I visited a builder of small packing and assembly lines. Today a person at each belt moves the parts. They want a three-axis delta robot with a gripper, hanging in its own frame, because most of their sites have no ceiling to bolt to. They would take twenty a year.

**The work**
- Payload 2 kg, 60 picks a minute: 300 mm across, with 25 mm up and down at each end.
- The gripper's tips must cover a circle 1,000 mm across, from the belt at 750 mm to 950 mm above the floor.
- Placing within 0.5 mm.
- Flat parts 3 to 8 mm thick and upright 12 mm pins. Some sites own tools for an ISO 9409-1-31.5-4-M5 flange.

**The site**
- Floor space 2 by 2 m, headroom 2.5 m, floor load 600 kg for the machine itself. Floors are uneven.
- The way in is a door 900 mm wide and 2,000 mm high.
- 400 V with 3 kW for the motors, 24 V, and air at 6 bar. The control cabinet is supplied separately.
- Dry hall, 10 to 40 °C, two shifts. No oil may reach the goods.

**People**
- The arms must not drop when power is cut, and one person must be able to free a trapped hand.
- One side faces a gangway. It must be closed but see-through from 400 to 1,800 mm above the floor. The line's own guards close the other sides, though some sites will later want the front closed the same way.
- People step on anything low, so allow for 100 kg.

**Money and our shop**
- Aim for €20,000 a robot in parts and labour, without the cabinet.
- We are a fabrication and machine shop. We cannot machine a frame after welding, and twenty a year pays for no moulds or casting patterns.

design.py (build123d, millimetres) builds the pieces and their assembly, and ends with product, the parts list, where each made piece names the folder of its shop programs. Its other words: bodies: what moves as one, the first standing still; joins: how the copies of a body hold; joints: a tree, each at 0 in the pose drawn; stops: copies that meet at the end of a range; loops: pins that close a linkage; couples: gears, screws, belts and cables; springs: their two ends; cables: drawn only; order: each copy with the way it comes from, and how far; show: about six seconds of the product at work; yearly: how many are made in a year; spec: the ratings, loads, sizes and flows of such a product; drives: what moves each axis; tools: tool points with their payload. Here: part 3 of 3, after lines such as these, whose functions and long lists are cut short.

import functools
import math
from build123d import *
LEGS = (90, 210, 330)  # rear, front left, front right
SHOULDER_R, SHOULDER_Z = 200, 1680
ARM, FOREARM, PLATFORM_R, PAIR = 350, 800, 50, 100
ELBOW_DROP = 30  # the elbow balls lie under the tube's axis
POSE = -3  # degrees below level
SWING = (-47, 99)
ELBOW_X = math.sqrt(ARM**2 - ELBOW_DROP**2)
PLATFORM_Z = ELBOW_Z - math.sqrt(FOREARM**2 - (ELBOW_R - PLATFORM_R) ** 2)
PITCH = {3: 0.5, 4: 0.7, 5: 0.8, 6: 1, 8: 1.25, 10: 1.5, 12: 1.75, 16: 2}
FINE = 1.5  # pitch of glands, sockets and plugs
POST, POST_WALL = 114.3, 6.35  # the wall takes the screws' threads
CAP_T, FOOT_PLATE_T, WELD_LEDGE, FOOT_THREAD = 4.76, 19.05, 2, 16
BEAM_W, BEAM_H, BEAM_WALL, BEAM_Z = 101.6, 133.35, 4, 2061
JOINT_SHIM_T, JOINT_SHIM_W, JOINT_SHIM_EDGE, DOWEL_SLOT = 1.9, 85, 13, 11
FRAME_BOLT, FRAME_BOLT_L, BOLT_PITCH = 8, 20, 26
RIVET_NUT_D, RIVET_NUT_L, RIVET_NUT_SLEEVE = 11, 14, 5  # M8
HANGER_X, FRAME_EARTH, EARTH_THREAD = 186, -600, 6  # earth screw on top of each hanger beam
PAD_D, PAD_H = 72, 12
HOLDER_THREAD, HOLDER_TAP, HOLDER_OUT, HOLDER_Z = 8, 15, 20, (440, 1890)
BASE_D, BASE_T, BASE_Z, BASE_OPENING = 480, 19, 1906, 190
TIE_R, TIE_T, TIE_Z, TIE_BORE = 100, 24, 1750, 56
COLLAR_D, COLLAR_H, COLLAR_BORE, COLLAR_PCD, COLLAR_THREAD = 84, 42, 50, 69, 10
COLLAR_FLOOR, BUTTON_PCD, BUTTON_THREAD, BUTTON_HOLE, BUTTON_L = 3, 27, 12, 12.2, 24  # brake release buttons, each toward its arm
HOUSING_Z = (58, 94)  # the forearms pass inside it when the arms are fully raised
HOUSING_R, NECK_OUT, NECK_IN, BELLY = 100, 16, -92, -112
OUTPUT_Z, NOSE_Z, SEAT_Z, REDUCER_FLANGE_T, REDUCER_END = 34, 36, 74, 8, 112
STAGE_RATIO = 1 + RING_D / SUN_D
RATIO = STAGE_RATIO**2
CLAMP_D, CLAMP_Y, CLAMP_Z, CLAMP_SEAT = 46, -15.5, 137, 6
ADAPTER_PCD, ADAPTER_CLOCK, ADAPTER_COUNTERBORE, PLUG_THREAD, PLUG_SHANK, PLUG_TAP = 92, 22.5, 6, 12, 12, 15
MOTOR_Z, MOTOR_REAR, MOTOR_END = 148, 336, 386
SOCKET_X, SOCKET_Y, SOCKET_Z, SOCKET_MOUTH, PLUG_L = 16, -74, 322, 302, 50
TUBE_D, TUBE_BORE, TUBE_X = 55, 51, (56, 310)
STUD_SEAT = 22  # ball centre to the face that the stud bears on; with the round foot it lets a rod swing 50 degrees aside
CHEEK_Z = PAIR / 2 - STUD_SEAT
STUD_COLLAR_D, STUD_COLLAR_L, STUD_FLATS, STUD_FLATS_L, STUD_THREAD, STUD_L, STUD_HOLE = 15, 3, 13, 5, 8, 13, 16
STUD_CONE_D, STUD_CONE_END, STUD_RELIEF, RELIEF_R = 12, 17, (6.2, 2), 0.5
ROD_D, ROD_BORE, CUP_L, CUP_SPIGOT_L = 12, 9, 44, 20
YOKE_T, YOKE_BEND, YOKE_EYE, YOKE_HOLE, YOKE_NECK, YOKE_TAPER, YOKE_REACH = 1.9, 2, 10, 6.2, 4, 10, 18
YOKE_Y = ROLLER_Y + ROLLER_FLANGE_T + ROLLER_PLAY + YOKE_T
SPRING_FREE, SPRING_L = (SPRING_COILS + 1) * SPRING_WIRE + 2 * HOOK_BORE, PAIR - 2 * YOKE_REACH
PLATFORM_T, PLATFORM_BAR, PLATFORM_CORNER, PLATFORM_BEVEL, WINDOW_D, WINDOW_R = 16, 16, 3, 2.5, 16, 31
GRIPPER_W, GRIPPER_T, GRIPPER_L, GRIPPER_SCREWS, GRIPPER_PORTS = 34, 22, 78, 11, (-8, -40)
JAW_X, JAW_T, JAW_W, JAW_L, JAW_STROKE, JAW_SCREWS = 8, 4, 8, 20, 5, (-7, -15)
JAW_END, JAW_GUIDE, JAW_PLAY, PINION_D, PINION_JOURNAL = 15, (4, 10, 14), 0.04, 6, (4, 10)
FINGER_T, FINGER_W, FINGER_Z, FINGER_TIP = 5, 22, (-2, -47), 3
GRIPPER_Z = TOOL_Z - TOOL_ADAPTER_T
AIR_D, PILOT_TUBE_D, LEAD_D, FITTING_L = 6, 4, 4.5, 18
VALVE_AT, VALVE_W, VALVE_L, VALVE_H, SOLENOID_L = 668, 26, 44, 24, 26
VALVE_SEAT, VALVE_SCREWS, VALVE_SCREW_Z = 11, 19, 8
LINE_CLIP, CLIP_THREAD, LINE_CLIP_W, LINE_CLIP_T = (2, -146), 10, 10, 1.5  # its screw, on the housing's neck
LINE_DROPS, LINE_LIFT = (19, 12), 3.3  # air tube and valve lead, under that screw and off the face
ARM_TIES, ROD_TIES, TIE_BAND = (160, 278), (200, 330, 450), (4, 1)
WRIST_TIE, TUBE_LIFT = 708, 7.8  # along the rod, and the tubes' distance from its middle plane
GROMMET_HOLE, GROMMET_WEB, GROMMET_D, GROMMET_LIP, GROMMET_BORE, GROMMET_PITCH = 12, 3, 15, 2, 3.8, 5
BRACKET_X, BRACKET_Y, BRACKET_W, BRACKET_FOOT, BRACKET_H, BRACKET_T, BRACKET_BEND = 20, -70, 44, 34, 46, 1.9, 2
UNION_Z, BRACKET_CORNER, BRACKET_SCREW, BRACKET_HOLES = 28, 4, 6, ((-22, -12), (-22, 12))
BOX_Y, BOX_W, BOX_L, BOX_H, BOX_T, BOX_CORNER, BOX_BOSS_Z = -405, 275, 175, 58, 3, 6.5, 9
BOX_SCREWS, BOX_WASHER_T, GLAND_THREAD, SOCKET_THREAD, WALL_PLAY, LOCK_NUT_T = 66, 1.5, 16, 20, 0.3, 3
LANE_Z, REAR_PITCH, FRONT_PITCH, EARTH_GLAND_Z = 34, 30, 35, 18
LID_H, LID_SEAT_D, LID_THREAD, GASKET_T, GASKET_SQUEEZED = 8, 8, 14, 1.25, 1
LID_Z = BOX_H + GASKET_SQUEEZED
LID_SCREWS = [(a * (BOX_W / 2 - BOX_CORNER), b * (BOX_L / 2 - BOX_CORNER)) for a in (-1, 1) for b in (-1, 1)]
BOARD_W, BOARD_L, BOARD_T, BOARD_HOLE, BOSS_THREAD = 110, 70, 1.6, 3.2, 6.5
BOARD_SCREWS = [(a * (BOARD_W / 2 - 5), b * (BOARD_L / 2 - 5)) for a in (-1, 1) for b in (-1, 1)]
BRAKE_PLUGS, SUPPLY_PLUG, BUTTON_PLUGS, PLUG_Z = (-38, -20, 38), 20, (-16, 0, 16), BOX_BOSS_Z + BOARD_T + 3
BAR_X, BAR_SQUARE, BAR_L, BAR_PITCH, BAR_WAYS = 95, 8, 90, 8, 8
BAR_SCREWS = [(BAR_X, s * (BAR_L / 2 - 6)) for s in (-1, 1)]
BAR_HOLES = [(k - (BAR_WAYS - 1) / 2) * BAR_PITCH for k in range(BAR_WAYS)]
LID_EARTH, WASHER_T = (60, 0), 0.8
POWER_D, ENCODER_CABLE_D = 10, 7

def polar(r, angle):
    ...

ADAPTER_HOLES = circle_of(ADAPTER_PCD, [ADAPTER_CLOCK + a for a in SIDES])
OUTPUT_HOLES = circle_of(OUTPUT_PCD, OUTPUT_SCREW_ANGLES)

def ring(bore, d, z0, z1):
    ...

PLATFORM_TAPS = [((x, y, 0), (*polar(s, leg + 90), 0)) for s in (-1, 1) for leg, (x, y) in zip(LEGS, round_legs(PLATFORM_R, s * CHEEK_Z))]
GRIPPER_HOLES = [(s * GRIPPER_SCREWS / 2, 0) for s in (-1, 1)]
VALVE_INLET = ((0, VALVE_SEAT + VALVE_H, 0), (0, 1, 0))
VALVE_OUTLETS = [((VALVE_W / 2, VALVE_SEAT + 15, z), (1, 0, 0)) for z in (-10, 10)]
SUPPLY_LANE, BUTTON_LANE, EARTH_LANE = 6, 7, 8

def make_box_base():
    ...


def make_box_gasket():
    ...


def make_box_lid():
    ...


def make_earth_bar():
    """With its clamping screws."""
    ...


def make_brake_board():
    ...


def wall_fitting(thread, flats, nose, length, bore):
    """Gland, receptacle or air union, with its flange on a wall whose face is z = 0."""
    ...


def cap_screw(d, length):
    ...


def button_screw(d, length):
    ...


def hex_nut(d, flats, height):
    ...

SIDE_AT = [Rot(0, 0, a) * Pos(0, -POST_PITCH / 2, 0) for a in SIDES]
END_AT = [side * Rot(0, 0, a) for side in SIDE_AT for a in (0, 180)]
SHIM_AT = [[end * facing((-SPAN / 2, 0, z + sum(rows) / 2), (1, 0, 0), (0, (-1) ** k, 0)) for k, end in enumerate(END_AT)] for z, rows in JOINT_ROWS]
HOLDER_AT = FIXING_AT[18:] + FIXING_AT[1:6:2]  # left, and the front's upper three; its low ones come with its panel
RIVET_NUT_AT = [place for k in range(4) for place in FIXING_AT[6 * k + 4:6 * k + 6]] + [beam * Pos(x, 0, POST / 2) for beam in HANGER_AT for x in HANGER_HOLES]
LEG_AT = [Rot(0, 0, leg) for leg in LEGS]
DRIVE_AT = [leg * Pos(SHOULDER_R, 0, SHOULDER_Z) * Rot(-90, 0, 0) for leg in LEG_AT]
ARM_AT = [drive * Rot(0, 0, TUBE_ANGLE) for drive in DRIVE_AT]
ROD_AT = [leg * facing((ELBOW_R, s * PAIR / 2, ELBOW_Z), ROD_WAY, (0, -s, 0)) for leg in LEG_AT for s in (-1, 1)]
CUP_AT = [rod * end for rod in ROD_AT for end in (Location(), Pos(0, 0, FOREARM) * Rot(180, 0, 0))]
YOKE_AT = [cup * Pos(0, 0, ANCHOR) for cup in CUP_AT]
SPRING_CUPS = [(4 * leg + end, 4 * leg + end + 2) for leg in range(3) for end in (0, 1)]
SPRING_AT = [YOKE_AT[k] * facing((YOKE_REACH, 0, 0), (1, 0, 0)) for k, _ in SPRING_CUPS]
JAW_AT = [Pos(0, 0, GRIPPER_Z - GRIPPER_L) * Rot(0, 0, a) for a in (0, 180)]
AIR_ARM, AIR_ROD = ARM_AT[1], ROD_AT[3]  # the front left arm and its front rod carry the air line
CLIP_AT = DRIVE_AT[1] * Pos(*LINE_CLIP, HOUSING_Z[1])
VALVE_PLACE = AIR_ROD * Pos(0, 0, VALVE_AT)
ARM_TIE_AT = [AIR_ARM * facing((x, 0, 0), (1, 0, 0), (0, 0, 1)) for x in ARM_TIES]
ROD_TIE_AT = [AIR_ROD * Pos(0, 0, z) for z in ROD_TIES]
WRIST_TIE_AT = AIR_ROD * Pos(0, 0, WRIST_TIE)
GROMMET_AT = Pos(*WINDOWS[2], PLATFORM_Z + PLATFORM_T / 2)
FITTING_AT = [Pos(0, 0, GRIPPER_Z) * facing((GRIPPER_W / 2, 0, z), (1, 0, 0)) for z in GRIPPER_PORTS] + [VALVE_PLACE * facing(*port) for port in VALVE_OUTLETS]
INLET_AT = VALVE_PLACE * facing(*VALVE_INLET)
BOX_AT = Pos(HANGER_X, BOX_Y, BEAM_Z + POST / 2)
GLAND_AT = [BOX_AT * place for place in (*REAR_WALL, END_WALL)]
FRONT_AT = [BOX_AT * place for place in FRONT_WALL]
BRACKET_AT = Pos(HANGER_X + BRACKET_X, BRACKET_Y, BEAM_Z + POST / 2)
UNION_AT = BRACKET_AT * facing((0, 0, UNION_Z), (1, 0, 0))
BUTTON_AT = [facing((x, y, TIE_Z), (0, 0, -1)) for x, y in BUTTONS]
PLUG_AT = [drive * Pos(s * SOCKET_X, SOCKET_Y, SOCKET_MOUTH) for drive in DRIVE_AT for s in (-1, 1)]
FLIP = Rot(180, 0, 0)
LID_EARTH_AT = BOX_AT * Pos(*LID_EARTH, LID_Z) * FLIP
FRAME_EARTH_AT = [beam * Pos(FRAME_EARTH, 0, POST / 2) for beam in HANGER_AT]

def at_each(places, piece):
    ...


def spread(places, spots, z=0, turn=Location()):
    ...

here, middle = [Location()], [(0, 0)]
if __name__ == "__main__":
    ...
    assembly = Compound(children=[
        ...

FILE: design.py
        *at_each(spread([BRACKET_AT], BRACKET_HOLES, BRACKET_T), cap_screw(BRACKET_SCREW, 10)),  # Bracket screw
        UNION_AT * wall_fitting(GLAND_THREAD, 19, 14, 20, AIR_D),  # Air union-1

        BOX_AT * make_box_base(),  # Box base-1
        *at_each(spread([BOX_AT], [(0, -BOX_SCREWS), (0, BOX_SCREWS)], BOX_T), ring(8.7, 14, 0, BOX_WASHER_T)),  # Box washer
        *at_each(spread([BOX_AT], [(0, -BOX_SCREWS), (0, BOX_SCREWS)], BOX_T + BOX_WASHER_T), cap_screw(8, 20)),  # Box screw
        BOX_AT * Pos(BAR_X, 0, BOX_BOSS_Z) * make_earth_bar(),  # Earth bar-1
        *at_each(spread([BOX_AT], BAR_SCREWS, BOX_BOSS_Z + BAR_SQUARE), cap_screw(4, 12)),  # Bar screw
        LID_EARTH_AT * ring(4.3, 8, 0, WASHER_T),  # Toothed washer-1
        LID_EARTH_AT * Pos(0, 0, WASHER_T) * ring(4.3, 9, 0, WASHER_T),  # Earth lug-1
        LID_EARTH_AT * Pos(0, 0, 2 * WASHER_T) * cap_screw(4, 6),  # Earth screw-1
        *at_each(FRAME_EARTH_AT, ring(6.4, 11, 0, WASHER_T)),  # Frame earth washer
        *at_each(spread(FRAME_EARTH_AT, middle, WASHER_T), ring(6.4, 12, 0, WASHER_T)),  # Frame earth lug
        *at_each(spread(FRAME_EARTH_AT, middle, 2 * WASHER_T), cap_screw(EARTH_THREAD, 10)),  # Frame earth screw
        BOX_AT * Pos(0, 0, BOX_BOSS_Z) * make_brake_board(),  # Brake board-1
        *at_each(spread([BOX_AT], BOARD_SCREWS, BOX_BOSS_Z + BOARD_T), cap_screw(3, 6)),  # Board screw
        *at_each(GLAND_AT, wall_fitting(GLAND_THREAD, 20, 19, 24, POWER_D + 0.5)),  # Cable gland
        *at_each(FRONT_AT[0:3], wall_fitting(SOCKET_THREAD, 24, 23, 26, 0)),  # Power socket
        *at_each(FRONT_AT[3:6], wall_fitting(SOCKET_THREAD, 24, 23, 22, 0)),  # Encoder socket
        FRONT_AT[SUPPLY_LANE] * wall_fitting(GLAND_THREAD, 19, 12, 16, 0),  # Supply socket-1
        *at_each(spread(GLAND_AT + FRONT_AT[SUPPLY_LANE:], middle, -BOX_T, FLIP) + spread([UNION_AT], middle, -BRACKET_T, FLIP), hex_nut(GLAND_THREAD, 19, LOCK_NUT_T)),  # Gland nut
        *at_each(spread(FRONT_AT[0:6], middle, -BOX_T, FLIP), hex_nut(SOCKET_THREAD, 24, LOCK_NUT_T)),  # Socket nut
        BOX_AT * make_box_gasket(),  # Box gasket-1
        BOX_AT * make_box_lid(),  # Box lid-1
        *at_each(spread([BOX_AT], LID_SCREWS, LID_Z + LID_H), button_screw(4, 20)),  # Lid screw
    ])


# ---------------------------------------------------------------- the product
def one(name, k=0):
    return f"{name}-{k + 1}"


def some(name, count, k=0):
    """The k-th run of count copies."""
    return [one(name, k * count + n) for n in range(count)]


def point(place, *at):
    return [round(v, 3) for v in (place * Pos(*at)).position]


def way(place, *along):
    return [round(v, 6) for v in ((place * Pos(*along)).position - place.position).normalized()]


def put(copies, towards=None, travel=30):
    step = {"put": [copies] if isinstance(copies, str) else copies}
    return step | {"from": list(towards), "travel": travel} if towards else step


def group(name, *steps):
    return {"group": name, "steps": list(steps)}


def thread(d, start, end, male=False, pitch=None):
    return {"male": male, "d": d, "pitch": pitch or PITCH[d], "from": list(start), "to": list(end)}


def bore_thread(d, at, outward, depth):
    return thread(d, at, Vector(at) - Vector(outward) * depth)


def made(name, material, finish, **more):
    return {name: {"folder": name.lower().replace(" ", "_"), "material": material, "finish": finish, **more}}


def bought(name, what, finish=None, material=None, grams=None, **more):
    return {name: {k: v for k, v in {"bought": what, "finish": finish, "material": material, "grams": grams, **more}.items() if v}}


STEEL, ALU, STAINLESS, STAINLESS_SHEET, ACETAL = "mild steel S235", "aluminium 6061-T6", "stainless steel 303", "stainless steel 304", "acetal (POM)"
GALVANISED = "galvanised steel DX51D"
FRAME_PAINT, BLACK, CARBON = "#34372f paint", "#18181a paint", "#161616 plastic"
REDUCER = "planetary reducer 25:1, two stages, flange output, 145 flange, 350 Nm peak, 1 arcmin"
MOTOR = "servomotor 400 V 1 kW, 3.2 Nm at 3000 rpm, 9.6 Nm peak, with 24 V brake, safety-rated absolute encoder and PTC thermal protector"
GRIP = 190  # both jaws: 120 N on the piston, whose 10 mm move each jaw 5, at 80 per cent
GRIPPER = f"parallel gripper: pneumatic cylinder of bore 16 with wedge and rack set, stroke 10, {GRIP} N at 6 bar"
ENCLOSURE = "die-cast enclosure 275 x 175 x 67, IP66"
FOOT = "levelling foot M16, pad 72, 10 kN"
MOTOR_RATED, MOTOR_PEAK, MOTOR_RPM, EFFICIENCY = 3.2, 9.6, 3000, 0.94
Z_UP, Z_DOWN = (0, 0, 1), (0, 0, -1)


def wall_thread(d):
    return [thread(d, (0, 0, 0), (0, 0, -8), True, FINE)]


AIR_PORT = [thread(5, (0, 0, 0), (0, 0, -4), True)]
pieces = {
    **{k: v for name in ("Post", "Post cap", "Top beam", "Rail", "Knee brace", "Beam plate", "Brace plate", "Rail plate", "Hanger beam", "Hanger boss") for k, v in made(name, STEEL, FRAME_PAINT).items()},
    **made("Foot plate", STEEL, FRAME_PAINT, threads=[bore_thread(FOOT_THREAD, (0, 0, 0), Z_DOWN, FOOT_PLATE_T)]),
    **{k: v for name in ("Beam shim", "Rail shim", "Air bracket") for k, v in made(name, GALVANISED, "zinc steel").items()},
    **made("Panel holder", STAINLESS, "stainless steel"),
    **made("Panel sleeve", STAINLESS, "stainless steel"),
    **made("Panel cap", STAINLESS, "stainless steel"),
    **made("Guard panel", "PC", "clear"),
    **{k: v for name in ("Base plate", "Spacer", "Drive housing", "Tie plate", "Centre collar", "Motor adapter", "Arm hub", "Tool adapter") for k, v in made(name, ALU, "aluminium").items()},
    **made("Hub cap", ACETAL, "black plastic"),
    **made("Crosshead", ALU, "aluminium", threads=[bore_thread(STUD_THREAD, (ELBOW_X, ELBOW_DROP, s * CHEEK_Z), (0, 0, s), STUD_HOLE) for s in (-1, 1)]),
    **made("Platform", ALU, "aluminium", threads=[bore_thread(STUD_THREAD, at, out, STUD_HOLE) for at, out in PLATFORM_TAPS]),
    **made("Ball stud", "stainless steel 420", "stainless steel", threads=[thread(STUD_THREAD, (0, 0, STUD_SEAT + STUD_RELIEF[1]), (0, 0, STUD_SEAT + STUD_L), True)]),
    **made("Cup holder", "aluminium 7075-T6", "aluminium"),
    **made("Cup liner", ACETAL, "white plastic"),
    **made("Spring pin", STAINLESS, "stainless steel"),
    **made("Spring roller", ACETAL, "white plastic"),
    **made("Spring yoke", STAINLESS_SHEET, "stainless steel"),
    **made("Spring", "stainless steel 304", "stainless steel"),
    **made("Finger", ALU, "#c8643c anodised aluminium"),
    **made("Finger pad", "rubber NBR", "black rubber"),
    **made("Valve clamp", "PETG", "dark grey plastic"),
    **made("Brake board", "FR4", "green plastic"),

    **bought("Foot pad", FOOT, "#c9c227 plastic", "PA6", 55),
    **bought("Foot stud", FOOT, "zinc steel", "steel", 320, threads=[thread(FOOT_THREAD, (0, 0, PAD_H + 22), (0, 0, 130), True)]),
    **bought("Rivet nut", "blind rivet nut M8, flush head, hole 11, grip 3 to 5.5", "zinc steel", "steel", 4.5, threads=[thread(HOLDER_THREAD, (0, 0, -RIVET_NUT_SLEEVE), (0, 0, -RIVET_NUT_L))]),
    **bought("Panel bush", "rubber top-hat bush 11 x 14, flange 18.5", "black rubber", "rubber EPDM", 0.4),
    **bought("Mount shim", "laminated shim washer 53 x 13.5 x 1, peels in steps of 0.05", "stainless steel", "stainless steel", 16),
    **bought("Reducer case", REDUCER, "#55565c paint", "steel", 2420, threads=[bore_thread(5, (x, y, REDUCER_END), Z_UP, 12) for x, y in ADAPTER_HOLES]),
    **bought("Reducer output", REDUCER, "steel", "steel", 1500, threads=[bore_thread(6, (x, y, OUTPUT_Z), Z_DOWN, 13) for x, y in OUTPUT_HOLES]),
    **bought("Reducer carrier", REDUCER, "steel", "steel", 265),
    **bought("Reducer input", REDUCER, "steel", "steel", 260, threads=[bore_thread(6, (-0.75, CLAMP_Y, CLAMP_Z), (1, 0, 0), 16)]),
    **bought("Slow planet", REDUCER, "blackened steel", "steel", 110),
    **bought("Fast planet", REDUCER, "blackened steel", "steel", 55),
    **bought("Output bearing inner", REDUCER, "steel", "steel", 60),
    **bought("Output bearing outer", REDUCER, "steel", "steel", 90),
    **bought("Input bearing inner", REDUCER, "steel", "steel", 28),
    **bought("Input bearing outer", REDUCER, "steel", "steel", 52),
    **bought("Output seal", REDUCER, "black rubber", "rubber FKM", 20),
    **bought("Motor case", MOTOR, BLACK, "aluminium", 1250),
    **bought("Motor stator", MOTOR, "copper", "steel", 1750),
    **bought("Motor rotor", MOTOR, "steel", "steel", 1050),
    **bought("Front bearing inner", MOTOR, "steel", "steel", 36),
    **bought("Front bearing outer", MOTOR, "steel", "steel", 70),
    **bought("Rear bearing inner", MOTOR, "steel", "steel", 15),
    **bought("Rear bearing outer", MOTOR, "steel", "steel", 30),
    **bought("Brake", MOTOR, "zinc steel", "steel", 700),
    **bought("Brake disc", MOTOR, "brown plastic", "steel", 60),
    **bought("Encoder", MOTOR, "aluminium", "aluminium", 90),
    **bought("Encoder disc", MOTOR, "clear", "glass", 8),
    **bought("Encoder board", MOTOR, "green plastic", "FR4", 12),
    **bought("Encoder cap", MOTOR, BLACK, "aluminium", 130),
    **bought("Motor socket", MOTOR, BLACK, "zinc", 90),
    **bought("Motor plug", "M23 cable plug, keyed, 630 V 15 A", "nickel", "brass", 90, threads=[thread(23, (0, 0, 0), (0, 0, -10), False, 1)]),
    **bought("Screw plug", "screw plug DIN 908 M12x1.5", "zinc steel", "steel", 12, threads=[thread(PLUG_THREAD, (0, 0, 0), (0, 0, -PLUG_SHANK), True, FINE)]),
    **bought("Hub dowel", "diamond locating pin 6x14, hardened and ground: shank 6 m6, head 5.98 x 8, lands 1.5", "steel", "steel", 2.4),
    **bought("Cap ring", "ORING 71.5x2", "black rubber", "rubber NBR"),
    **bought("Arm tube", "carbon fibre tube 55 x 51, cut to 254", CARBON, "carbon fibre", 130),
    **bought("Forearm rod", "carbon fibre tube 12 x 9, at least 112 GPa, cut to 712", CARBON, "carbon fibre", 55),
    **bought("Gripper body", GRIPPER, "aluminium", "aluminium", 145, threads=[bore_thread(4, (x, y, 0), Z_UP, 11) for x, y in GRIPPER_HOLES] + [bore_thread(5, (GRIPPER_W / 2, 0, z), (1, 0, 0), 6) for z in GRIPPER_PORTS]),
    **bought("Gripper jaw", GRIPPER, "steel", "steel", 13, threads=[bore_thread(3, (JAW_X + JAW_T, 0, z), (1, 0, 0), JAW_T) for z in JAW_SCREWS]),
    **bought("Gripper pinion", GRIPPER, "steel", "steel", 2.3),
    **bought("Valve", "5/2 solenoid valve 24 V 1 W, M5 ports, with silencers", "#7d8a84 paint", "aluminium", 70,
             threads=[bore_thread(3, (s * VALVE_SCREWS / 2, VALVE_SEAT, VALVE_SCREW_Z), (0, -1, 0), 9) for s in (-1, 1)] + [bore_thread(5, *port, 6) for port in (VALVE_INLET, *VALVE_OUTLETS)]),
    **bought("Air fitting", "push-in fitting M5, tube 4", "#3a4a9a plastic", "brass", 3, threads=AIR_PORT),
    **bought("Inlet fitting", "push-in fitting M5, tube 6", "#3a4a9a plastic", "brass", 4, threads=AIR_PORT),
    **bought("Line clip", "screw-down cable clamp for two lines to 6", "black plastic", "PA6", 0.7),
    **bought("Arm tie", "cable tie 4 x 250", "black plastic", "PA6", 1, flexible=True),
    **bought("Rod tie", "cable tie 4 x 100", "black plastic", "PA6", 0.4, flexible=True),
    **bought("Wrist tie", "cable tie 4 x 100", "black plastic", "PA6", 0.4, flexible=True),
    **bought("Tube grommet", "strain relief grommet for two lines of 4, hole 12, wall 3", "grey rubber", "rubber NBR", 0.9),
    **bought("Box base", f"base of a {ENCLOSURE}, with floor bosses, drilled to order", "#8d9091 paint", "aluminium", 780,
             threads=[bore_thread(d, (x, y, z), Z_UP, depth) for d, spots, z, depth in (
                 (3, BOARD_SCREWS, BOX_BOSS_Z, BOSS_THREAD), (4, BAR_SCREWS, BOX_BOSS_Z, BOSS_THREAD), (4, LID_SCREWS, BOX_H, LID_THREAD)) for x, y in spots]),
    **bought("Box gasket", f"gasket of a {ENCLOSURE}", "black rubber", "rubber EPDM", 4),
    **bought("Box lid", f"lid of a {ENCLOSURE}", "#8d9091 paint", "aluminium", 430, threads=[bore_thread(4, (*LID_EARTH, LID_Z), Z_DOWN, BOSS_THREAD)]),
    **bought("Box washer", "bonded sealing washer M8", "zinc steel", "steel", 1),
    **bought("Earth bar", "earth terminal bar, 8 ways to 6 mm2", "brass", "brass", 46),
    **bought("Cable gland", "EMC cable gland M16x1.5, IP68, with an insert for its cables, to 10", "nickel", "brass", 25, threads=wall_thread(GLAND_THREAD)),
    **bought("Power socket", "M23 panel receptacle, 8 pins, 630 V 15 A, M20x1.5", "nickel", "brass", 50, threads=wall_thread(SOCKET_THREAD)),
    **bought("Encoder socket", "M23 panel receptacle, 12 pins, M20x1.5", "nickel", "brass", 45, threads=wall_thread(SOCKET_THREAD)),
    **bought("Supply socket", "M12 panel receptacle, 4 pins, 24 V 4 A, M16x1.5", "nickel", "brass", 15, threads=wall_thread(GLAND_THREAD)),
    **bought("Air union", "push-in bulkhead union, tube 6, M16x1.5", "nickel", "brass", 25, threads=wall_thread(GLAND_THREAD)),
    **bought("Gland nut", "gland lock nut M16x1.5", "nickel", "brass", 2.8, threads=[thread(GLAND_THREAD, (0, 0, 0), (0, 0, LOCK_NUT_T), False, FINE)]),
    **bought("Socket nut", "gland lock nut M20x1.5", "nickel", "brass", 4.7, threads=[thread(SOCKET_THREAD, (0, 0, 0), (0, 0, LOCK_NUT_T), False, FINE)]),
    **bought("Earth lug", "ring terminal M4, 1.5 mm2", "tin", "copper", 0.35),
    **bought("Toothed washer", "toothed lock washer DIN 6798 M4", "zinc steel", "steel", 0.2),
    **bought("Frame earth lug", "ring terminal M6, 6 mm2", "tin", "copper", 0.6),
    **bought("Frame earth washer", "toothed lock washer DIN 6798 M6", "zinc steel", "steel", 0.4),
    **bought("Release button", "momentary push button switch with 24 V ring lamp, flush, M12x0.75, IP67, 36 V 2 A", "stainless steel", "stainless steel", 9,
             threads=[thread(BUTTON_THREAD, (0, 0, 0), (0, 0, -12), True, 0.75)]),
    **bought("Button nut", "panel nut M12x0.75", "nickel", "brass", 1.2, threads=[thread(BUTTON_THREAD, (0, 0, 0), (0, 0, 2.5), False, 0.75)]),
    **{name: {"bought": size, "finish": "zinc steel"} for name, size in {
        "Foot nut": "ISO4032 M16", "Brace bolt": "ISO4017 M8x20", "Holder stud": "ROD M8x30", "Valve nut": "ISO10511 M3", "Pinch screw": "ISO4762 M3x20", "Frame screw": "ISO4762 M8x20", "Panel screw": "ISO7380 M8x45", "Mount screw": "ISO4762 M12x90", "Housing screw": "ISO4762 M10x30",
        "Housing dowel": "ISO2338 8x24", "Tie screw": "ISO4762 M6x40", "Collar screw": "ISO4762 M5x25", "Clamp screw": "ISO4762 M6x20", "Reducer screw": "ISO4762 M5x16",
        "Adapter screw": "ISO4762 M5x40", "Motor screw": "ISO4762 M6x20", "Hub screw": "ISO4762 M6x20", "Pin clip": "DIN6799 3.2",
        "Tool dowel": "ISO2338 5x12", "Tool screw": "ISO4762 M5x14", "Gripper screw": "ISO4762 M4x25", "Finger screw": "ISO4762 M3x8", "Valve screw": "ISO4762 M3x10",
        "Clip screw": "ISO4762 M4x10", "Box screw": "ISO4762 M8x20", "Earth screw": "ISO4762 M4x6", "Frame earth screw": "ISO4762 M6x10", "Bracket screw": "ISO4762 M6x10", "Bar screw": "ISO4762 M4x12",
        "Frame dowel": "ISO2338 10x16", "Gripper dowel": "ISO2338 3x8", "Board screw": "ISO4762 M3x6", "Lid screw": "ISO7380 M4x20"}.items()},
}
pieces["Motor socket"]["threads"] = [thread(23, (0, SOCKET_Y, SOCKET_MOUTH), (0, SOCKET_Y, SOCKET_MOUTH - 10), True, 1)]


def parts(k, **counts):
    return [copy for name, count in counts.items() for copy in some(name.replace("_", " "), count, k)]


def post_of(end):
    return (end + 1) // 2 % 4


def cup_parts(k):
    return parts(k, Cup_holder=1, Cup_liner=1, Spring_pin=1, Spring_roller=2, Pin_clip=1)


ARMS, RODS = [f"arm {k + 1}" for k in range(3)], [f"rod {k // 2 + 1}{'ab'[k % 2]}" for k in range(6)]
SHOULDERS, YOKES = [f"shoulder {k + 1}" for k in range(3)], [f"yoke {k + 1}" for k in range(12)]
# Planets and spring rollers also spin on their pins, and the bearings' balls are left out
bodies = {"frame": some("Post", 4)}
for k in range(3):
    bodies[ARMS[k]] = parts(k, Reducer_output=1, Slow_planet=3, Output_bearing_inner=2, Arm_hub=1, Hub_screw=7, Hub_dowel=1, Hub_cap=1, Cap_ring=1, Arm_tube=1, Crosshead=1) + some("Ball stud", 4, k)[::2]
    bodies[f"carrier {k + 1}"] = parts(k, Reducer_carrier=1, Fast_planet=3)
    bodies[f"rotor {k + 1}"] = parts(k, Motor_rotor=1, Front_bearing_inner=1, Rear_bearing_inner=1, Brake_disc=1, Encoder_disc=1, Reducer_input=1, Input_bearing_inner=1, Clamp_screw=1)
for k in range(6):
    bodies[RODS[k]] = [one("Forearm rod", k), *cup_parts(2 * k), *cup_parts(2 * k + 1)]
for k, cups in enumerate(SPRING_CUPS):
    bodies.update({YOKES[n]: [one("Spring yoke", n)] for n in cups})
    bodies[RODS[cups[0] // 2]] += [one("Spring", k)]
bodies[ARMS[1]] += some("Arm tie", 2)
bodies[RODS[3]] += parts(0, Valve=1, Valve_clamp=1, Pinch_screw=1, Valve_nut=1, Valve_screw=2, Inlet_fitting=1, Rod_tie=3, Wrist_tie=1) + some("Air fitting", 2, 1)
bodies["platform"] = parts(0, Platform=1, Tool_adapter=1, Tool_dowel=1, Tool_screw=2, Gripper_body=1, Gripper_dowel=2, Gripper_screw=2, Air_fitting=2, Tube_grommet=1) + some("Ball stud", 12)[1::2]
bodies["pinion"] = ["Gripper pinion-1"]
for k in range(2):
    bodies[f"jaw {k + 1}"] = parts(k, Gripper_jaw=1, Finger=1, Finger_pad=2, Finger_screw=2)

# The frame is MIG welded; its beads are not drawn
# Rails, side beams and the roof are welded in jigs with undrilled end plates, and hold about 2 mm; the roof's jig also holds the four bosses by their threads.
# The plates are drilled after welding, through a jig that spans a beam's and its brace's plate, and on the roof both beams: 0.2 mm, of the 0.5 that a screw has to spare.
# The roof alone sets the posts' pitch: the frame stands with its screws loose, is squared, and then each joint is shimmed to the gap that it has, and tightened.
# The guard panel's holes are marked off from the holders once the frame is tight.
# The plates' backs, the screws' seats, the posts under the plates, the bosses' faces and the earth points are masked for coating, so these joints clamp and conduct on bare metal.
# The mount shims are peeled until all four spacers touch at once and the base plate lies level.
# Carbon tubes are bonded with epoxy in a length jig. Ball studs and all screws of the frame, head, arms and tool go in with threadlocker;
# so do the holder studs, which set each holder's flat outward. It is listed as no join
joins = [[one("Post", k), one(plate, k), "weld"] for k in range(4) for plate in ("Post cap", "Foot plate")]
joins += [[one(a, k // 2), one(b, k), "weld"] for k in range(8) for a, b in (("Top beam", "Beam plate"), ("Top beam", "Knee brace"), ("Rail", "Rail plate"))]
joins += [[one("Knee brace", k), one("Brace plate", k), "weld"] for k in range(8)]
joins += [[one("Post", post_of(k)), pin, "press"] for k in range(8) for pin in some("Frame dowel", 2, k)]
walls = [one(name, k) for k in range(4) for name in ("Rail", "Top beam")] + [one("Hanger beam", k // 2) for k in range(4)]
joins += [[wall, one("Rivet nut", k), "crimp"] for k, wall in enumerate(walls)]
joins += [[one("Hanger beam", k), one("Top beam", beam), "weld"] for k in range(2) for beam in (0, 2)]
joins += [[one("Hanger beam", k // 2), one("Hanger boss", k), "weld"] for k in range(4)]
joins += [[one("Drive housing", k % 3), one("Housing dowel", k), "press"] for k in range(6)]
for k in range(3):
    joins += [[one("Arm tube", k), one(end, k), "glue"] for end in ("Arm hub", "Crosshead")]
    joins += [[one("Arm hub", k), one("Cap ring", k), "press"]]  # the squeezed O-ring holds by friction
    joins += [[one("Arm hub", k), one("Hub dowel", k), "press"]]  # into the bare hub, over an anvil in its bore, with the lands along the screw circle; the head slips into the reducer
    joins += [[one("Reducer input", k), one("Motor rotor", k), "clamp"]]
for k in range(12):
    joins += [[one("Forearm rod", k // 2), one("Cup holder", k), "glue"], [one("Cup holder", k), one("Cup liner", k), "press"]]
joins += [["Platform-1", "Tool dowel-1", "press"], ["Platform-1", "Tube grommet-1", "snap"], ["Valve clamp-1", "Forearm rod-4", "clamp"]]
joins += [[tie, "Arm tube-2", "tie"] for tie in some("Arm tie", 2)] + [[tie, "Forearm rod-4", "tie"] for tie in (*some("Rod tie", 3), "Wrist tie-1")]
joins += [["Tool adapter-1", pin, "press"] for pin in some("Gripper dowel", 2)] + [[one("Finger", k // 2), one("Finger pad", k), "glue"] for k in range(4)]

# Workspace of the platform's centre: 1100 across from z 870 to 1120, 1020 across from 820 to 1140, and the centre line up to 1237.
# Each shoulder runs through its whole swing with the others as drawn. For all other poses the controller keeps the rods within 45 degrees aside and the platform in that space. The cabinet's safety controller checks this a second time.
# At its rim a rod carries 300 N with 2 kg at 3 g, and 540 N with 0.7 kg at 10 g; it buckles at about 1200 N. The controller stops the drives when their torque means 800 N in a rod.
ASIDE = 50
BALL_RANGE = {"tilt": [-ASIDE, ASIDE], "lean": [-ASIDE, ASIDE], "turn": [-100, 100]}
joints, couples, drives = [], [], []
for k, drive in enumerate(DRIVE_AT):
    axis, n = way(drive, 0, 0, 1), k + 1
    joints += [
        {"name": SHOULDERS[k], "type": "hinge", "on": "frame", "moves": ARMS[k], "at": point(drive, 0, 0, 0), "axis": axis, "range": [end - POSE for end in SWING]},
        {"name": f"carrier {n}", "type": "hinge", "on": "frame", "moves": f"carrier {n}", "at": point(drive, 0, 0, SEAT_Z), "axis": axis},
        {"name": f"rotor {n}", "type": "hinge", "on": "frame", "moves": f"rotor {n}", "at": point(drive, 0, 0, MOTOR_Z), "axis": axis}]
    couples += [
        {"follows": f"carrier {n}", "drive": SHOULDERS[k], "ratio": STAGE_RATIO, "between": [one("Reducer carrier", k), one("Reducer output", k)], "unit": True},
        {"follows": f"rotor {n}", "drive": f"carrier {n}", "ratio": STAGE_RATIO, "between": [one("Reducer input", k), one("Reducer carrier", k)], "unit": True}]
    drives += [{"joint": SHOULDERS[k], "by": [one("Motor stator", k), one("Motor rotor", k)], "rated": round(MOTOR_RATED * RATIO * EFFICIENCY), "peak": round(MOTOR_PEAK * RATIO * EFFICIENCY), "speed": MOTOR_RPM * 6 / RATIO, "brake": True}]
joints += [{"name": f"elbow {RODS[k][4:]}", "type": "ball", "on": ARMS[k // 2], "moves": RODS[k], "at": point(rod, 0, 0, 0), "axis": way(rod, 1, 0, 0), "range": BALL_RANGE} for k, rod in enumerate(ROD_AT)]
joints += [
    {"name": "wrist 1a", "type": "ball", "on": RODS[0], "moves": "platform", "at": point(ROD_AT[0], 0, 0, FOREARM), "axis": way(ROD_AT[0], 1, 0, 0), "range": BALL_RANGE},
    *[{"name": name, "type": "slide", "on": "platform", "moves": f"jaw {k + 1}", "at": point(JAW_AT[k], JAW_X, 0, 0), "axis": way(JAW_AT[k], -1, 0, 0), "range": [0, JAW_STROKE]} for k, name in enumerate(("grip", "second jaw"))]]
joints += [{"name": "pinion", "type": "hinge", "on": "platform", "moves": "pinion", "at": point(JAW_AT[0], 0, 0, JAW_GUIDE[2]), "axis": list(Z_UP)}]
couples += [
    {"follows": "pinion", "drive": "grip", "ratio": math.degrees(2 / PINION_D), "between": ["Gripper pinion-1", "Gripper jaw-1"], "unit": True},
    {"follows": "second jaw", "drive": "pinion", "ratio": math.radians(PINION_D / 2), "between": ["Gripper jaw-2", "Gripper pinion-1"], "unit": True}]
drives += [{"joint": "grip", "by": ["Gripper body-1", "Gripper jaw-1"], "rated": GRIP, "peak": GRIP, "speed": 100}]
loops = [{"type": "ball", "between": [RODS[k], "platform"], "at": point(ROD_AT[k], 0, 0, FOREARM), "axis": way(ROD_AT[k], 1, 0, 0)} for k in range(1, 6)]
springs = []
for k, (near, far) in enumerate(SPRING_CUPS):  # the pull keeps a spring and its two yokes in line; the line gives a little when the rods roll
    pin, place = way(YOKE_AT[near], 0, 1, 0), SPRING_AT[k]
    joints += [
        {"name": YOKES[near], "type": "hinge", "on": RODS[near // 2], "moves": YOKES[near], "at": point(YOKE_AT[near], 0, 0, 0), "axis": pin, "range": [-ASIDE, ASIDE]},
        {"name": f"spring {k + 1}", "type": "hinge", "on": YOKES[near], "moves": YOKES[far], "at": point(place, 0, 0, SPRING_L / 2), "axis": way(YOKE_AT[near], 0, 0, 1), "range": [-2, 2], "flexes": one("Spring", k)}]
    loops += [{"between": [YOKES[far], RODS[far // 2]], "at": point(YOKE_AT[far], 0, s * (YOKE_Y - YOKE_T / 2), 0), "axis": pin} for s in (-1, 1)]  # the far yoke's two eyes
    springs += [{"copy": one("Spring", k), "from": [YOKES[near], point(place, 0, 0, 0)], "to": [YOKES[far], point(place, 0, 0, SPRING_L)]}]

# ---- Order of assembly
def frame_screws(*ends):
    return [put(parts(k, Frame_screw=15, Brace_bolt=3), way(END_AT[k], 1, 0, 0), FRAME_BOLT_L + 2) for k in ends]


order = []
for k in range(4):
    order += [
        group(f"foot {k + 1}", put(parts(k, Foot_pad=1, Foot_stud=1)), put(one("Foot nut", k), Z_UP, 90)),
        group(f"post {k + 1}", put(one("Post", k)), *[put(some("Frame dowel", 2, n), way(END_AT[n], 1, 0, 0), 20) for n in range(8) if post_of(n) == k],
              put(one("Post cap", k), Z_UP), put(one("Foot plate", k), Z_DOWN), put(f"@foot {k + 1}", Z_DOWN, 80))]
for k in range(4):
    ends = [(n, way(END_AT[n], -1, 0, 0)) for n in (2 * k, 2 * k + 1)]
    order += [
        group(f"rail {k + 1}", put(one("Rail", k)), *[put(one("Rail plate", n), out) for n, out in ends]),
        group(f"beam {k + 1}", put(one("Top beam", k)), put(some("Knee brace", 2, k), Z_DOWN), *[put([one("Beam plate", n), one("Brace plate", n)], out) for n, out in ends])]
for k in (1, 3):  # the two sides are screwed together loosely, lying down
    along = way(SIDE_AT[k], 1, 0, 0)
    order += [group(f"side {k + 1}", put(f"@post {k + 1}"), put([f"@rail {k + 1}", f"@beam {k + 1}"], along), put(f"@post {post_of(2 * k + 1) + 1}", along), *frame_screws(2 * k, 2 * k + 1))]
order += [  # the roof is slung by its hanger beams until it sits on all four dowels
    group("roof", put(some("Hanger beam", 2)), put(some("Hanger boss", 4), Z_DOWN), put("@beam 1", (0, -1, 0)), put("@beam 3", (0, 1, 0))),
    put("@side 4"), put(["@roof", "@rail 1", "@rail 3"], (1, 0, 0)), *frame_screws(0, 5), put("@side 2", (1, 0, 0)), *frame_screws(1, 4),
    *[put([one("Beam shim", k), one("Beam shim", k + 8), one("Rail shim", k)], way(shim, -1, 0, 0), JOINT_SHIM_W + 20) for k, shim in enumerate(SHIM_AT[0])],
    *[put(one("Rivet nut", k), way(place, 0, 0, 1), 20) for k, place in enumerate(RIVET_NUT_AT)]]
order += [group(f"housing {k + 1}", put(one("Drive housing", k)), put(some("Housing dowel", 6)[k::3], Z_UP)) for k in range(3)]
order += [
    group("collar", put("Centre collar-1"), put(some("Release button", 3), Z_DOWN), put(some("Button nut", 3), Z_UP, 70)),
    group("tie", put("Tie plate-1"), put("@collar", Z_UP), put(some("Collar screw", 3), Z_DOWN, 40)),
    group("head", put("Base plate-1"), put([f"@housing {k + 1}" for k in range(3)], Z_DOWN), put(some("Housing screw", 9), Z_UP, 50), put("@tie", Z_DOWN, 260),
          *[put(some("Tie screw", 2, k), way(drive, 0, 0, 1), 60) for k, drive in enumerate(DRIVE_AT)], put(some("Spacer", 4), Z_UP), put(some("Mount shim", 4), Z_UP)),
    put("@head", Z_DOWN, 450), put(some("Mount screw", 4), Z_DOWN, 100)]
for k, (drive, arm) in enumerate(zip(DRIVE_AT, ARM_AT)):
    back, front, out, along = way(drive, 0, 0, 1), way(drive, 0, 0, -1), way(drive, 1, 0, 0), way(arm, 1, 0, 0)
    studs = some("Ball stud", 4, k)
    order += [
        put(parts(k, Reducer_case=1, Reducer_output=1, Reducer_carrier=1, Reducer_input=1, Slow_planet=3, Fast_planet=3, Output_bearing_inner=2, Output_bearing_outer=2,
                  Input_bearing_inner=1, Input_bearing_outer=1, Output_seal=1), back, 90),
        put(some("Reducer screw", 8, k), back, 60), put(one("Motor adapter", k), back, 50), put(some("Adapter screw", 4, k), back, 60),
        put(parts(k, Motor_case=1, Motor_stator=1, Motor_rotor=1, Front_bearing_inner=1, Front_bearing_outer=1, Rear_bearing_inner=1, Rear_bearing_outer=1, Brake=1, Brake_disc=1,
                  Encoder=1, Encoder_disc=1, Encoder_board=1, Encoder_cap=1, Motor_socket=2), back, 60),
        # the clamp screw comes in the reducer and is only tightened here
        put(some("Motor screw", 4, k), back, 400), put(one("Clamp screw", k), out, 80), put(one("Screw plug", k), out), put(some("Motor plug", 2, k), front, 20),
        group(ARMS[k], put(one("Arm hub", k)), put(one("Hub dowel", k), back), put(one("Arm tube", k), along, 50), put(one("Crosshead", k), along, 50), put(studs[0], front), put(studs[2], back)),
        put(f"@{ARMS[k]}", front, 20), put(some("Hub screw", 7, k), front, 80),
        group(f"cap {k + 1}", put(one("Hub cap", k)), put(one("Cap ring", k), back, 10)), put(f"@cap {k + 1}", front, 15)]
for k, cup in enumerate(CUP_AT):
    head, tail = way(cup, 0, -1, 0), way(cup, 0, 1, 0)
    rollers = some("Spring roller", 2, k)
    order += [
        group(f"yoke {k + 1}", put(one("Spring yoke", k)), put(rollers[0], tail, 4), put(rollers[1], head, 4)),
        group(f"cup {k + 1}", put(one("Cup holder", k)), put(one("Cup liner", k), way(cup, 1, 0, 0)), put(f"@yoke {k + 1}", way(cup, 1, 0, 0)),
              put(one("Spring pin", k), head, 40), put(one("Pin clip", k), way(cup, -1, 0, 0), 15))]
collar = [put("Valve clamp-1", way(AIR_ROD, 0, 0, 1), 130), put("Pinch screw-1", way(AIR_ROD, -1, 0, 0)), put("Valve nut-1", way(AIR_ROD, 1, 0, 0))]
order += [group(RODS[k], put(one("Forearm rod", k)), *(collar if k == 3 else []), *[put(f"@cup {n + 1}", way(CUP_AT[n], 0, 0, -1)) for n in (2 * k, 2 * k + 1)]) for k in range(6)]

order += [
    group("platform", put("Platform-1"), put("Tool dowel-1", Z_DOWN), put("Tube grommet-1", Z_UP, 10), *[put(one("Ball stud", k), way(CUP_AT[k], -1, 0, 0), 15) for k in range(1, 12, 2)]),
    put(f"@{RODS[0]}", way(ROD_AT[0], -1, 0, 0), 16), put("@platform", way(ROD_AT[0], 1, 0, 0), 16),
    *[put(f"@{RODS[k]}", way(ROD_AT[k], -1, 0, 0), 16) for k in range(1, 6)],
    *[put(one("Spring", k), way(place, 0, 1, 0), 20) for k, place in enumerate(SPRING_AT)],
    *[group(f"finger {k + 1}", put(one("Finger", k)), put(some("Finger pad", 2, k), way(jaw, -1, 0, 0))) for k, jaw in enumerate(JAW_AT)],
    group("tool", put("Tool adapter-1"), put(some("Gripper dowel", 2), Z_DOWN), put(parts(0, Gripper_body=1, Gripper_jaw=2, Gripper_pinion=1), Z_DOWN), put(some("Gripper screw", 2), Z_UP, 50),
          *[put(copies, way(jaw, 1, 0, 0)) for k, jaw in enumerate(JAW_AT) for copies in (f"@finger {k + 1}", some("Finger screw", 2, k))], put(some("Air fitting", 2), (1, 0, 0))),
    put("@tool", Z_DOWN), put(some("Tool screw", 2), Z_DOWN, 150),
    group("valve", put("Valve-1"), put(some("Air fitting", 2, 1), way(AIR_ROD, 1, 0, 0)), put("Inlet fitting-1", way(AIR_ROD, 0, 1, 0))),
    put("@valve", way(AIR_ROD, 0, 1, 0)), put(some("Valve screw", 2), way(AIR_ROD, 0, -1, 0), 40),
    put("Line clip-1", way(CLIP_AT, 0, 0, 1), 15), put("Clip screw-1", way(CLIP_AT, 0, 0, 1), 15),
    {"put": [*some("Arm tie", 2), *some("Rod tie", 3), "Wrist tie-1"], "in_place": "tied"},
    put("Box base-1", Z_UP), put(some("Box washer", 2), Z_UP, 70), put(some("Box screw", 2), Z_UP, 90),
    put(["Earth bar-1", "Brake board-1"], Z_UP, 70), put(some("Bar screw", 2) + some("Board screw", 4), Z_UP, 70),
    *[put(some(name, 2), Z_UP, 20) for name in ("Frame earth washer", "Frame earth lug", "Frame earth screw")],
    put(some("Cable gland", 8), (0, 1, 0)), put("Cable gland-9", (1, 0, 0)), put(parts(0, Power_socket=3, Encoder_socket=3, Supply_socket=1), (0, -1, 0)),
    put(some("Gland nut", 8), (0, -1, 0), 10), put("Gland nut-9", (-1, 0, 0), 10), put(["Gland nut-10", *some("Socket nut", 6)], (0, 1, 0), 10),
    put("Air bracket-1", Z_UP), put(some("Bracket screw", 2), Z_UP, 60), put("Air union-1", (1, 0, 0)), put("Gland nut-11", (-1, 0, 0), 10),
    group("lid", put("Box lid-1"), put("Box gasket-1", Z_DOWN), *[put(copy, Z_DOWN) for copy in ("Toothed washer-1", "Earth lug-1", "Earth screw-1")]),
    put("@lid", Z_UP), put(some("Lid screw", 4), Z_UP),
    *[put(one(name, k), way(holder, 0, 0, 1), 20) for k, holder in enumerate(HOLDER_AT) for name in ("Holder stud", "Panel holder")],
    group("panel", put("Guard panel-1"), put(some("Panel bush", 6), (1, 0, 0)), put(some("Panel bush", 6, 1), (-1, 0, 0))),
    put(some("Panel sleeve", 6), (-1, 0, 0)), put("@panel", (-1, 0, 0)), put(some("Panel cap", 6), (-1, 0, 0)), put(some("Panel screw", 6), (-1, 0, 0), 50),
    put(some("Panel sleeve", 3, 2), (0, -1, 0)), put(some("Panel cap", 3, 2), (0, -1, 0)), put(some("Panel screw", 3, 2), (0, -1, 0), 50)]


# ---- Electrics and air. The cabinet is left out; its cables plug into the connection box.
# Motor rail: three servo drives, 400 V, 2.3 A rated and 7 A peak each, by Power socket 1-3 and a 4 x 1.5 + 2 x 0.75 mm2 cable to each motor.
#   Each sheath ends in its gland; from there the phases go to the socket, the brake pair to the board and the earth core to the Earth bar.
#   The cabinet's two-channel stop circuit has the drives stop the arms, then removes torque and opens the brake outputs (stop category 1).
# Brakes: 24 V 0.5 A each, from the drive's brake output, through the Brake board and the pair in the power cable. A 33 V suppressor on each coil lets it close in about 15 ms.
#   Each Release button, under the tie plate, feeds one brake from the 24 V rail; its lamp is lit while that brake is open.
# Encoders and winding thermistors: 10 V 0.1 A from the drive's feedback input, by Encoder socket 1-3 and the encoder cable. They are zeroed with the arm on the gauge pin.
# 24 V rail: 2 A, by the Supply socket to the Brake board, fused there. It feeds only the Release buttons, and a battery in the cabinet backs it. Valve: 24 V 1 W, from a controller output, by the same socket, the board and the valve lead.
# Earth: the earth pins of all three power sockets, the three motors, the lid and the frame each have a lead of their own to the Earth bar, which is screwed to the box.
#   The first Frame earth screw takes the site's bonding conductor.
# Air: 6 bar, through an oil filter in the site's line, by the Air union on its bracket, outside the box, and the 6 mm tube to the valve; two 4 mm tubes open and shut the gripper. Tubes are listed as cables, so there are no flows
def via(body, place, at, along):
    return [body, point(place, *at), way(place, *along)]


def cable(d, finish, *runs):
    return {"d": d, "finish": finish, "through": [stop for run in runs for stop in run]}


WORLD = Location()
ORANGE, BLUE, EARTH = "#d9741f rubber", "#2a45b0 plastic", "#9cb52a rubber"
COLUMNS = (2, 0, 1)  # the lane in the box that each leg's cables take
OPENING = (((8, -44), (24, -14), (6, 10)), ((-8, -36), (14, -2), (-40, 22), (54, -8)))  # where each lane passes the base plate


def rising(column, row, lift=0):
    """From the base plate's opening over the right hanger beam into the box."""
    x, y = OPENING[row][column]
    gland = GLAND_AT[3 * row + column]
    return [
        via("frame", WORLD, (x, y, BASE_Z + BASE_T + 20), (0.3, -0.3, 1)),
        via("frame", WORLD, (106 - 13 * row, -176 + 20 * column, BEAM_Z + POST / 2 + 2 + 8 * row + lift), (0.5, -0.55, 0.7)),
        via("frame", gland, (0, 0, 36), (0, 0, -1)), via("frame", gland, (0, 0, -8), (0, 0, -1))]


def to_socket(lane):
    return [via("frame", FRONT_AT[lane], (0, 0, -8), (0, 0, 1))]


def from_socket(lane, x, y):
    return [via("frame", FRONT_AT[lane], (x, y, -8), (0, 0, -1))]


def from_gland(lane, x, y):
    return [via("frame", GLAND_AT[lane], (x, y, -8), (0, 0, -1))]


def to_board(x, side):
    """Into a terminal on the board's front edge (side -1) or its rear edge (1)."""
    return [via("frame", BOX_AT, (x, side * (BOARD_L / 2 + off), PLUG_Z), (0, -side, 0)) for off in (6, 0)]


def to_bar(hole, side=-1):
    return [via("frame", BOX_AT, (BAR_X + side * off, BAR_HOLES[hole], BOX_BOSS_Z + BAR_SQUARE / 2), (-side, 0, 0)) for off in (12, 0)]


def backward(run):
    return [[body, at, [-v for v in along]] for body, at, along in reversed(run)]


def tool_line(side):
    """Through the clip on the left housing, in a loop for the shoulder's swing, then along the arm and the forearm; side 0 is the air tube, side 1 the valve lead."""
    drive, lift, across = DRIVE_AT[1], 8 * side, (-2.7, 3.2)[side]
    y, z = LINE_CLIP[1] + LINE_DROPS[side], HOUSING_Z[1] + LINE_LIFT
    return [
        via("frame", LEG_AT[1], (20, 75, SHOULDER_Z + 165 + lift), (0.6, 0.35, -0.7)),
        via("frame", drive, (NECK_IN - 10, y - 1, z + 8), (1, 0, 0)),
        via("frame", drive, (LINE_CLIP[0] - LINE_CLIP_W, y, z), (1, 0, 0)), via("frame", drive, (NECK_OUT, y, z), (1, 0, 0)),
        via("frame", drive, (NECK_OUT + 28, y - 6, 64), (0, -0.3, -1)),
        via("frame", drive, (4, y - 38, 30), (-1, -0.2, -0.3)),
        via("frame", drive, (-44 - lift, -128, 20), (0, 1, 0)),
        via(ARMS[1], AIR_ARM, (18, -88 + lift, 20), (1, 0.35, 0.1)),
        *[via(ARMS[1], tie, (across, TUBE_D / 2 + 3.2, 0), (0, 0, 1)) for tie in ARM_TIE_AT],
        via(ARMS[1], AIR_ARM, (ARM_TIES[1] + 32 + lift, -18, 56 + lift), (0, 0.6, 0.8)),
        via(ARMS[1], AIR_ARM, (ARM_TIES[1] - 6, 42, 92 + lift), (-0.7, 0.7, 0.1)),
        via(RODS[3], AIR_ROD, (-28 - lift, 72, 135), (0.4, -0.6, 0.7)),
        *[via(RODS[3], tie, (across, ROD_D / 2 + 3.2, 0), (0, 0, 1)) for tie in ROD_TIE_AT]]


VALVE_LOOPS = (  # points and headings beside the valve: each tube turns from its port to the wrist tie at R12 or more
    (((55, 12, -18), (0.3, -0.9, -0.1)), ((50, -13, -7), (-0.6, -0.4, 0.7)), ((26, -3, 10), (-0.7, 0.7, 0.3)), ((10, 6, 18), (-0.8, 0.4, 0.4))),
    (((54, 16, 2), (0.4, -0.8, -0.4)), ((49, -13, 1), (-0.7, -0.6, 0.3)), ((24, -11, 12), (-0.7, 0.6, 0.3)), ((11, 2, 19), (-0.5, 0.5, 0.7))))


def gripper_line(k):
    """From the valve round to the wrist tie, in a slack bow over the platform's middle, which no rod or spring reaches, down through the grommet and round to a port."""
    platform, side = Pos(0, 0, PLATFORM_Z), (1, -1)[k]
    loop_x, loop_r, port = 64, 21, GRIPPER_Z + GRIPPER_PORTS[k] - PLATFORM_Z
    bow = [via(body, platform * Pos(*at) * Rot(0, 0, heading), (0, -side * GROMMET_PITCH / 2, 0), (1, 0, climb))
           for body, at, heading, climb in ((RODS[3], (-27, -80, 57), 21, 0), ("platform", (26, -34, 70), 68, 0), ("platform", (31, 3, 52), 96, -1.2))]
    return [
        *[via(RODS[3], FITTING_AT[2 + k], (0, 0, z), (0, 0, 1)) for z in (5, FITTING_L)],
        *[via(RODS[3], VALVE_PLACE, at, along) for at, along in VALVE_LOOPS[k]],
        *[via(RODS[3], WRIST_TIE_AT, (-side * PILOT_TUBE_D / 2, TUBE_LIFT, z), (0, 0, 1)) for z in (-TIE_BAND[0] / 2, TIE_BAND[0] / 2)],
        *bow, *[via("platform", GROMMET_AT, (side * GROMMET_PITCH / 2, 0, z), Z_DOWN) for z in (GROMMET_LIP, -PLATFORM_T)],
        via("platform", platform, (loop_x, 2 * loop_r, port), (1, 0, 0)), via("platform", platform, (loop_x + loop_r, loop_r, port), (0, -1, 0)),
        via("platform", platform, (loop_x, 0, port), (-1, 0, 0)), via("platform", FITTING_AT[k], (0, 0, 5), (0, 0, -1))]


cables = []
for k, (leg, column) in enumerate(zip(LEG_AT, COLUMNS)):
    for row, d in enumerate((POWER_D, ENCODER_CABLE_D)):
        arch = [via("frame", PLUG_AT[2 * k + row], (0, 0, -PLUG_L), (0, 0, -1)), via("frame", leg, (112 + 14 * row, 150 - 12 * row, SHOULDER_Z + 150 + 14 * row), (-0.65, -0.5, 0.55)),
                via("frame", leg, (38 + 14 * row, 52 - 6 * row, BASE_Z - 14), (-0.35, -0.5, 0.8))]
        cables += [cable(d, ORANGE, arch, rising(column, row), to_socket(3 + column) if row else [])]
    cables += [cable(5, "black rubber", from_gland(column, 0, -2), to_socket(column))]
    cables += [cable(3, "grey rubber", from_socket(column, 4, -4), to_board(BRAKE_PLUGS[column], -1)), cable(3, "grey rubber", from_gland(column, -2, 2.5), to_board(BRAKE_PLUGS[column], 1))]
    for side, start in ((-1, from_socket(column, -4, -4)), (1, from_gland(column, 2, 2.5))):
        past_board = [via("frame", BOX_AT, (BOARD_W / 2 - 10, side * (BOARD_L / 2 + 12 + 4 * column), LANE_Z - 11), (1, 0, 0))] * (column < 2)
        cables += [cable(3, EARTH, start, past_board, to_bar(column if side < 0 else BAR_WAYS - 1 - column))]
    (x, y), gland = polar(2.2, 120 * k), GLAND_AT[BUTTON_LANE]
    cables += [cable(3.5, "black rubber", [
        via("frame", BUTTON_AT[k], (0, 0, -BUTTON_L), (0, 0, -1)), via("frame", WORLD, (x - 12, y - 6, TIE_Z + TIE_T + COLLAR_H + 10), (-0.1, 0, 1)),
        via("frame", WORLD, (x - 22, y - 8, BASE_Z + BASE_T + 20), (0, -0.1, 1)), via("frame", WORLD, (x + 60, y - 190, BEAM_Z + POST / 2), (0.3, -0.8, 0.5)),
        *[via("frame", gland, (x, y, z), (0, 0, -1)) for z in (36, -8)],
        *[via("frame", BOX_AT, (-BOARD_W / 2 - off, BUTTON_PLUGS[column], PLUG_Z), (1, 0, 0)) for off in (12, 0)]])]
cables += [
    cable(AIR_D, BLUE, [via("frame", UNION_AT, (0, 0, z), (0, 0, -1)) for z in (-8, -30)],
          [via("frame", WORLD, (106, BRACKET_Y + 10, BEAM_Z + POST / 2 - 14), (-0.4, 0.25, -0.9)), via("frame", WORLD, (56, 4, BASE_Z + BASE_T + 20), (-0.3, 0.3, -1))], tool_line(0),
          [via(RODS[3], VALVE_PLACE, (0, 78, -62), (0, 0.45, 0.9)), via(RODS[3], INLET_AT, (0, 0, FITTING_L + 12), (0, 0, -1)), via(RODS[3], INLET_AT, (0, 0, 5), (0, 0, -1))]),
    cable(LEAD_D, "black rubber", backward(rising(3, 1, lift=20) + to_board(SUPPLY_PLUG, 1)), tool_line(1),
          [via(RODS[3], VALVE_PLACE, (0, VALVE_SEAT + VALVE_H / 2, -VALVE_L / 2 - SOLENOID_L), (0, 0, 1))]),
    *[cable(PILOT_TUBE_D, BLUE, gripper_line(k)) for k in range(2)],
    cable(4, "grey rubber", from_socket(SUPPLY_LANE, 0, 0), to_board(SUPPLY_PLUG, -1)),
    cable(3, EARTH, [via("frame", LID_EARTH_AT, (-4.5, 0, 2 * WASHER_T), (-1, 0, 0)), via("frame", BOX_AT, (-40, 6, 49), (-1, 0, 0)),  # long enough to lay the lid aside
                     via("frame", BOX_AT, (-56, -10, 48), (0, -1, 0)), via("frame", BOX_AT, (-40, -26, 47), (1, 0, 0)), via("frame", BOX_AT, (56, -10, 26), (1, 0.2, -0.6))], to_bar(3)),
    cable(4.5, EARTH, backward(to_bar(4, 1)), [via("frame", GLAND_AT[EARTH_LANE], (0, 0, z), (0, 0, 1)) for z in (-8, 30)],
          [via("frame", BOX_AT, (BOX_W / 2 + 58, -60, EARTH_GLAND_Z), (0, -1, 0)), via("frame", FRAME_EARTH_AT[1], (0, -60, 8), (0, 1, -0.1)),
           via("frame", FRAME_EARTH_AT[1], (0, -6, 3), (0, 1, 0))])]


def reach(x, y, z):
    """The shoulder angles, from the pose as drawn, that bring the platform's centre to x, y, z."""
    angles = {}
    for name, leg in zip(SHOULDERS, LEGS):
        (c, s), drop = polar(1, leg), SHOULDER_Z - z
        out, side = x * c + y * s + PLATFORM_R - SHOULDER_R, y * c - x * s
        span = math.hypot(out, drop)
        angles[name] = round(math.degrees(math.atan2(drop, out) - math.acos((ARM**2 + span**2 + side**2 - FOREARM**2) / (2 * ARM * span))) - POSE, 1)
    return angles


PICK, PLACE, LOW, HIGH = (-340, -150), (340, -150), 800, 950
product = {
    "name": "Delta robot in frame",
    "yearly": 20,
    "pieces": pieces,
    "bodies": bodies,
    "joins": joins,
    "joints": joints,
    "loops": loops,
    "couples": couples,
    "stops": [{"joint": "grip", "at": 0, "between": ["Gripper jaw-1", "Gripper body-1"]}, {"joint": "grip", "at": JAW_STROKE, "between": ["Gripper jaw-1", "Gripper jaw-2"]}],
    "springs": springs,
    "drives": drives,
    "tools": [{"on": "Tool adapter-1", "at": [0, 0, round(GRIPPER_Z - GRIPPER_L + FINGER_Z[1], 1)], "payload_kg": 2}],  # the pads hold 150 N: twice 2 kg at 3 g, or twice 0.7 kg at 10 g
    "cables": cables,
    "order": order,
    "show": [
        {"move": reach(*PICK, HIGH), "seconds": 0.7}, {"move": reach(*PICK, LOW), "seconds": 0.4}, {"move": {"grip": JAW_STROKE}, "seconds": 0.3}, {"move": reach(*PICK, HIGH), "seconds": 0.4},
        {"move": reach(*PLACE, HIGH), "seconds": 0.9}, {"move": reach(*PLACE, LOW), "seconds": 0.4}, {"move": {"grip": 0}, "seconds": 0.3}, {"move": reach(*PLACE, HIGH), "seconds": 0.4},
        {"move": reach(0, 380, HIGH), "seconds": 0.8}, {"move": reach(0, -380, LOW), "seconds": 0.9}, {"move": reach(0, 0, PLATFORM_Z), "seconds": 0.7}],
    "spec": {"size": [1750, 1750, 2190], "grams": 507000, "volts": 400, "watts": 3000},
}
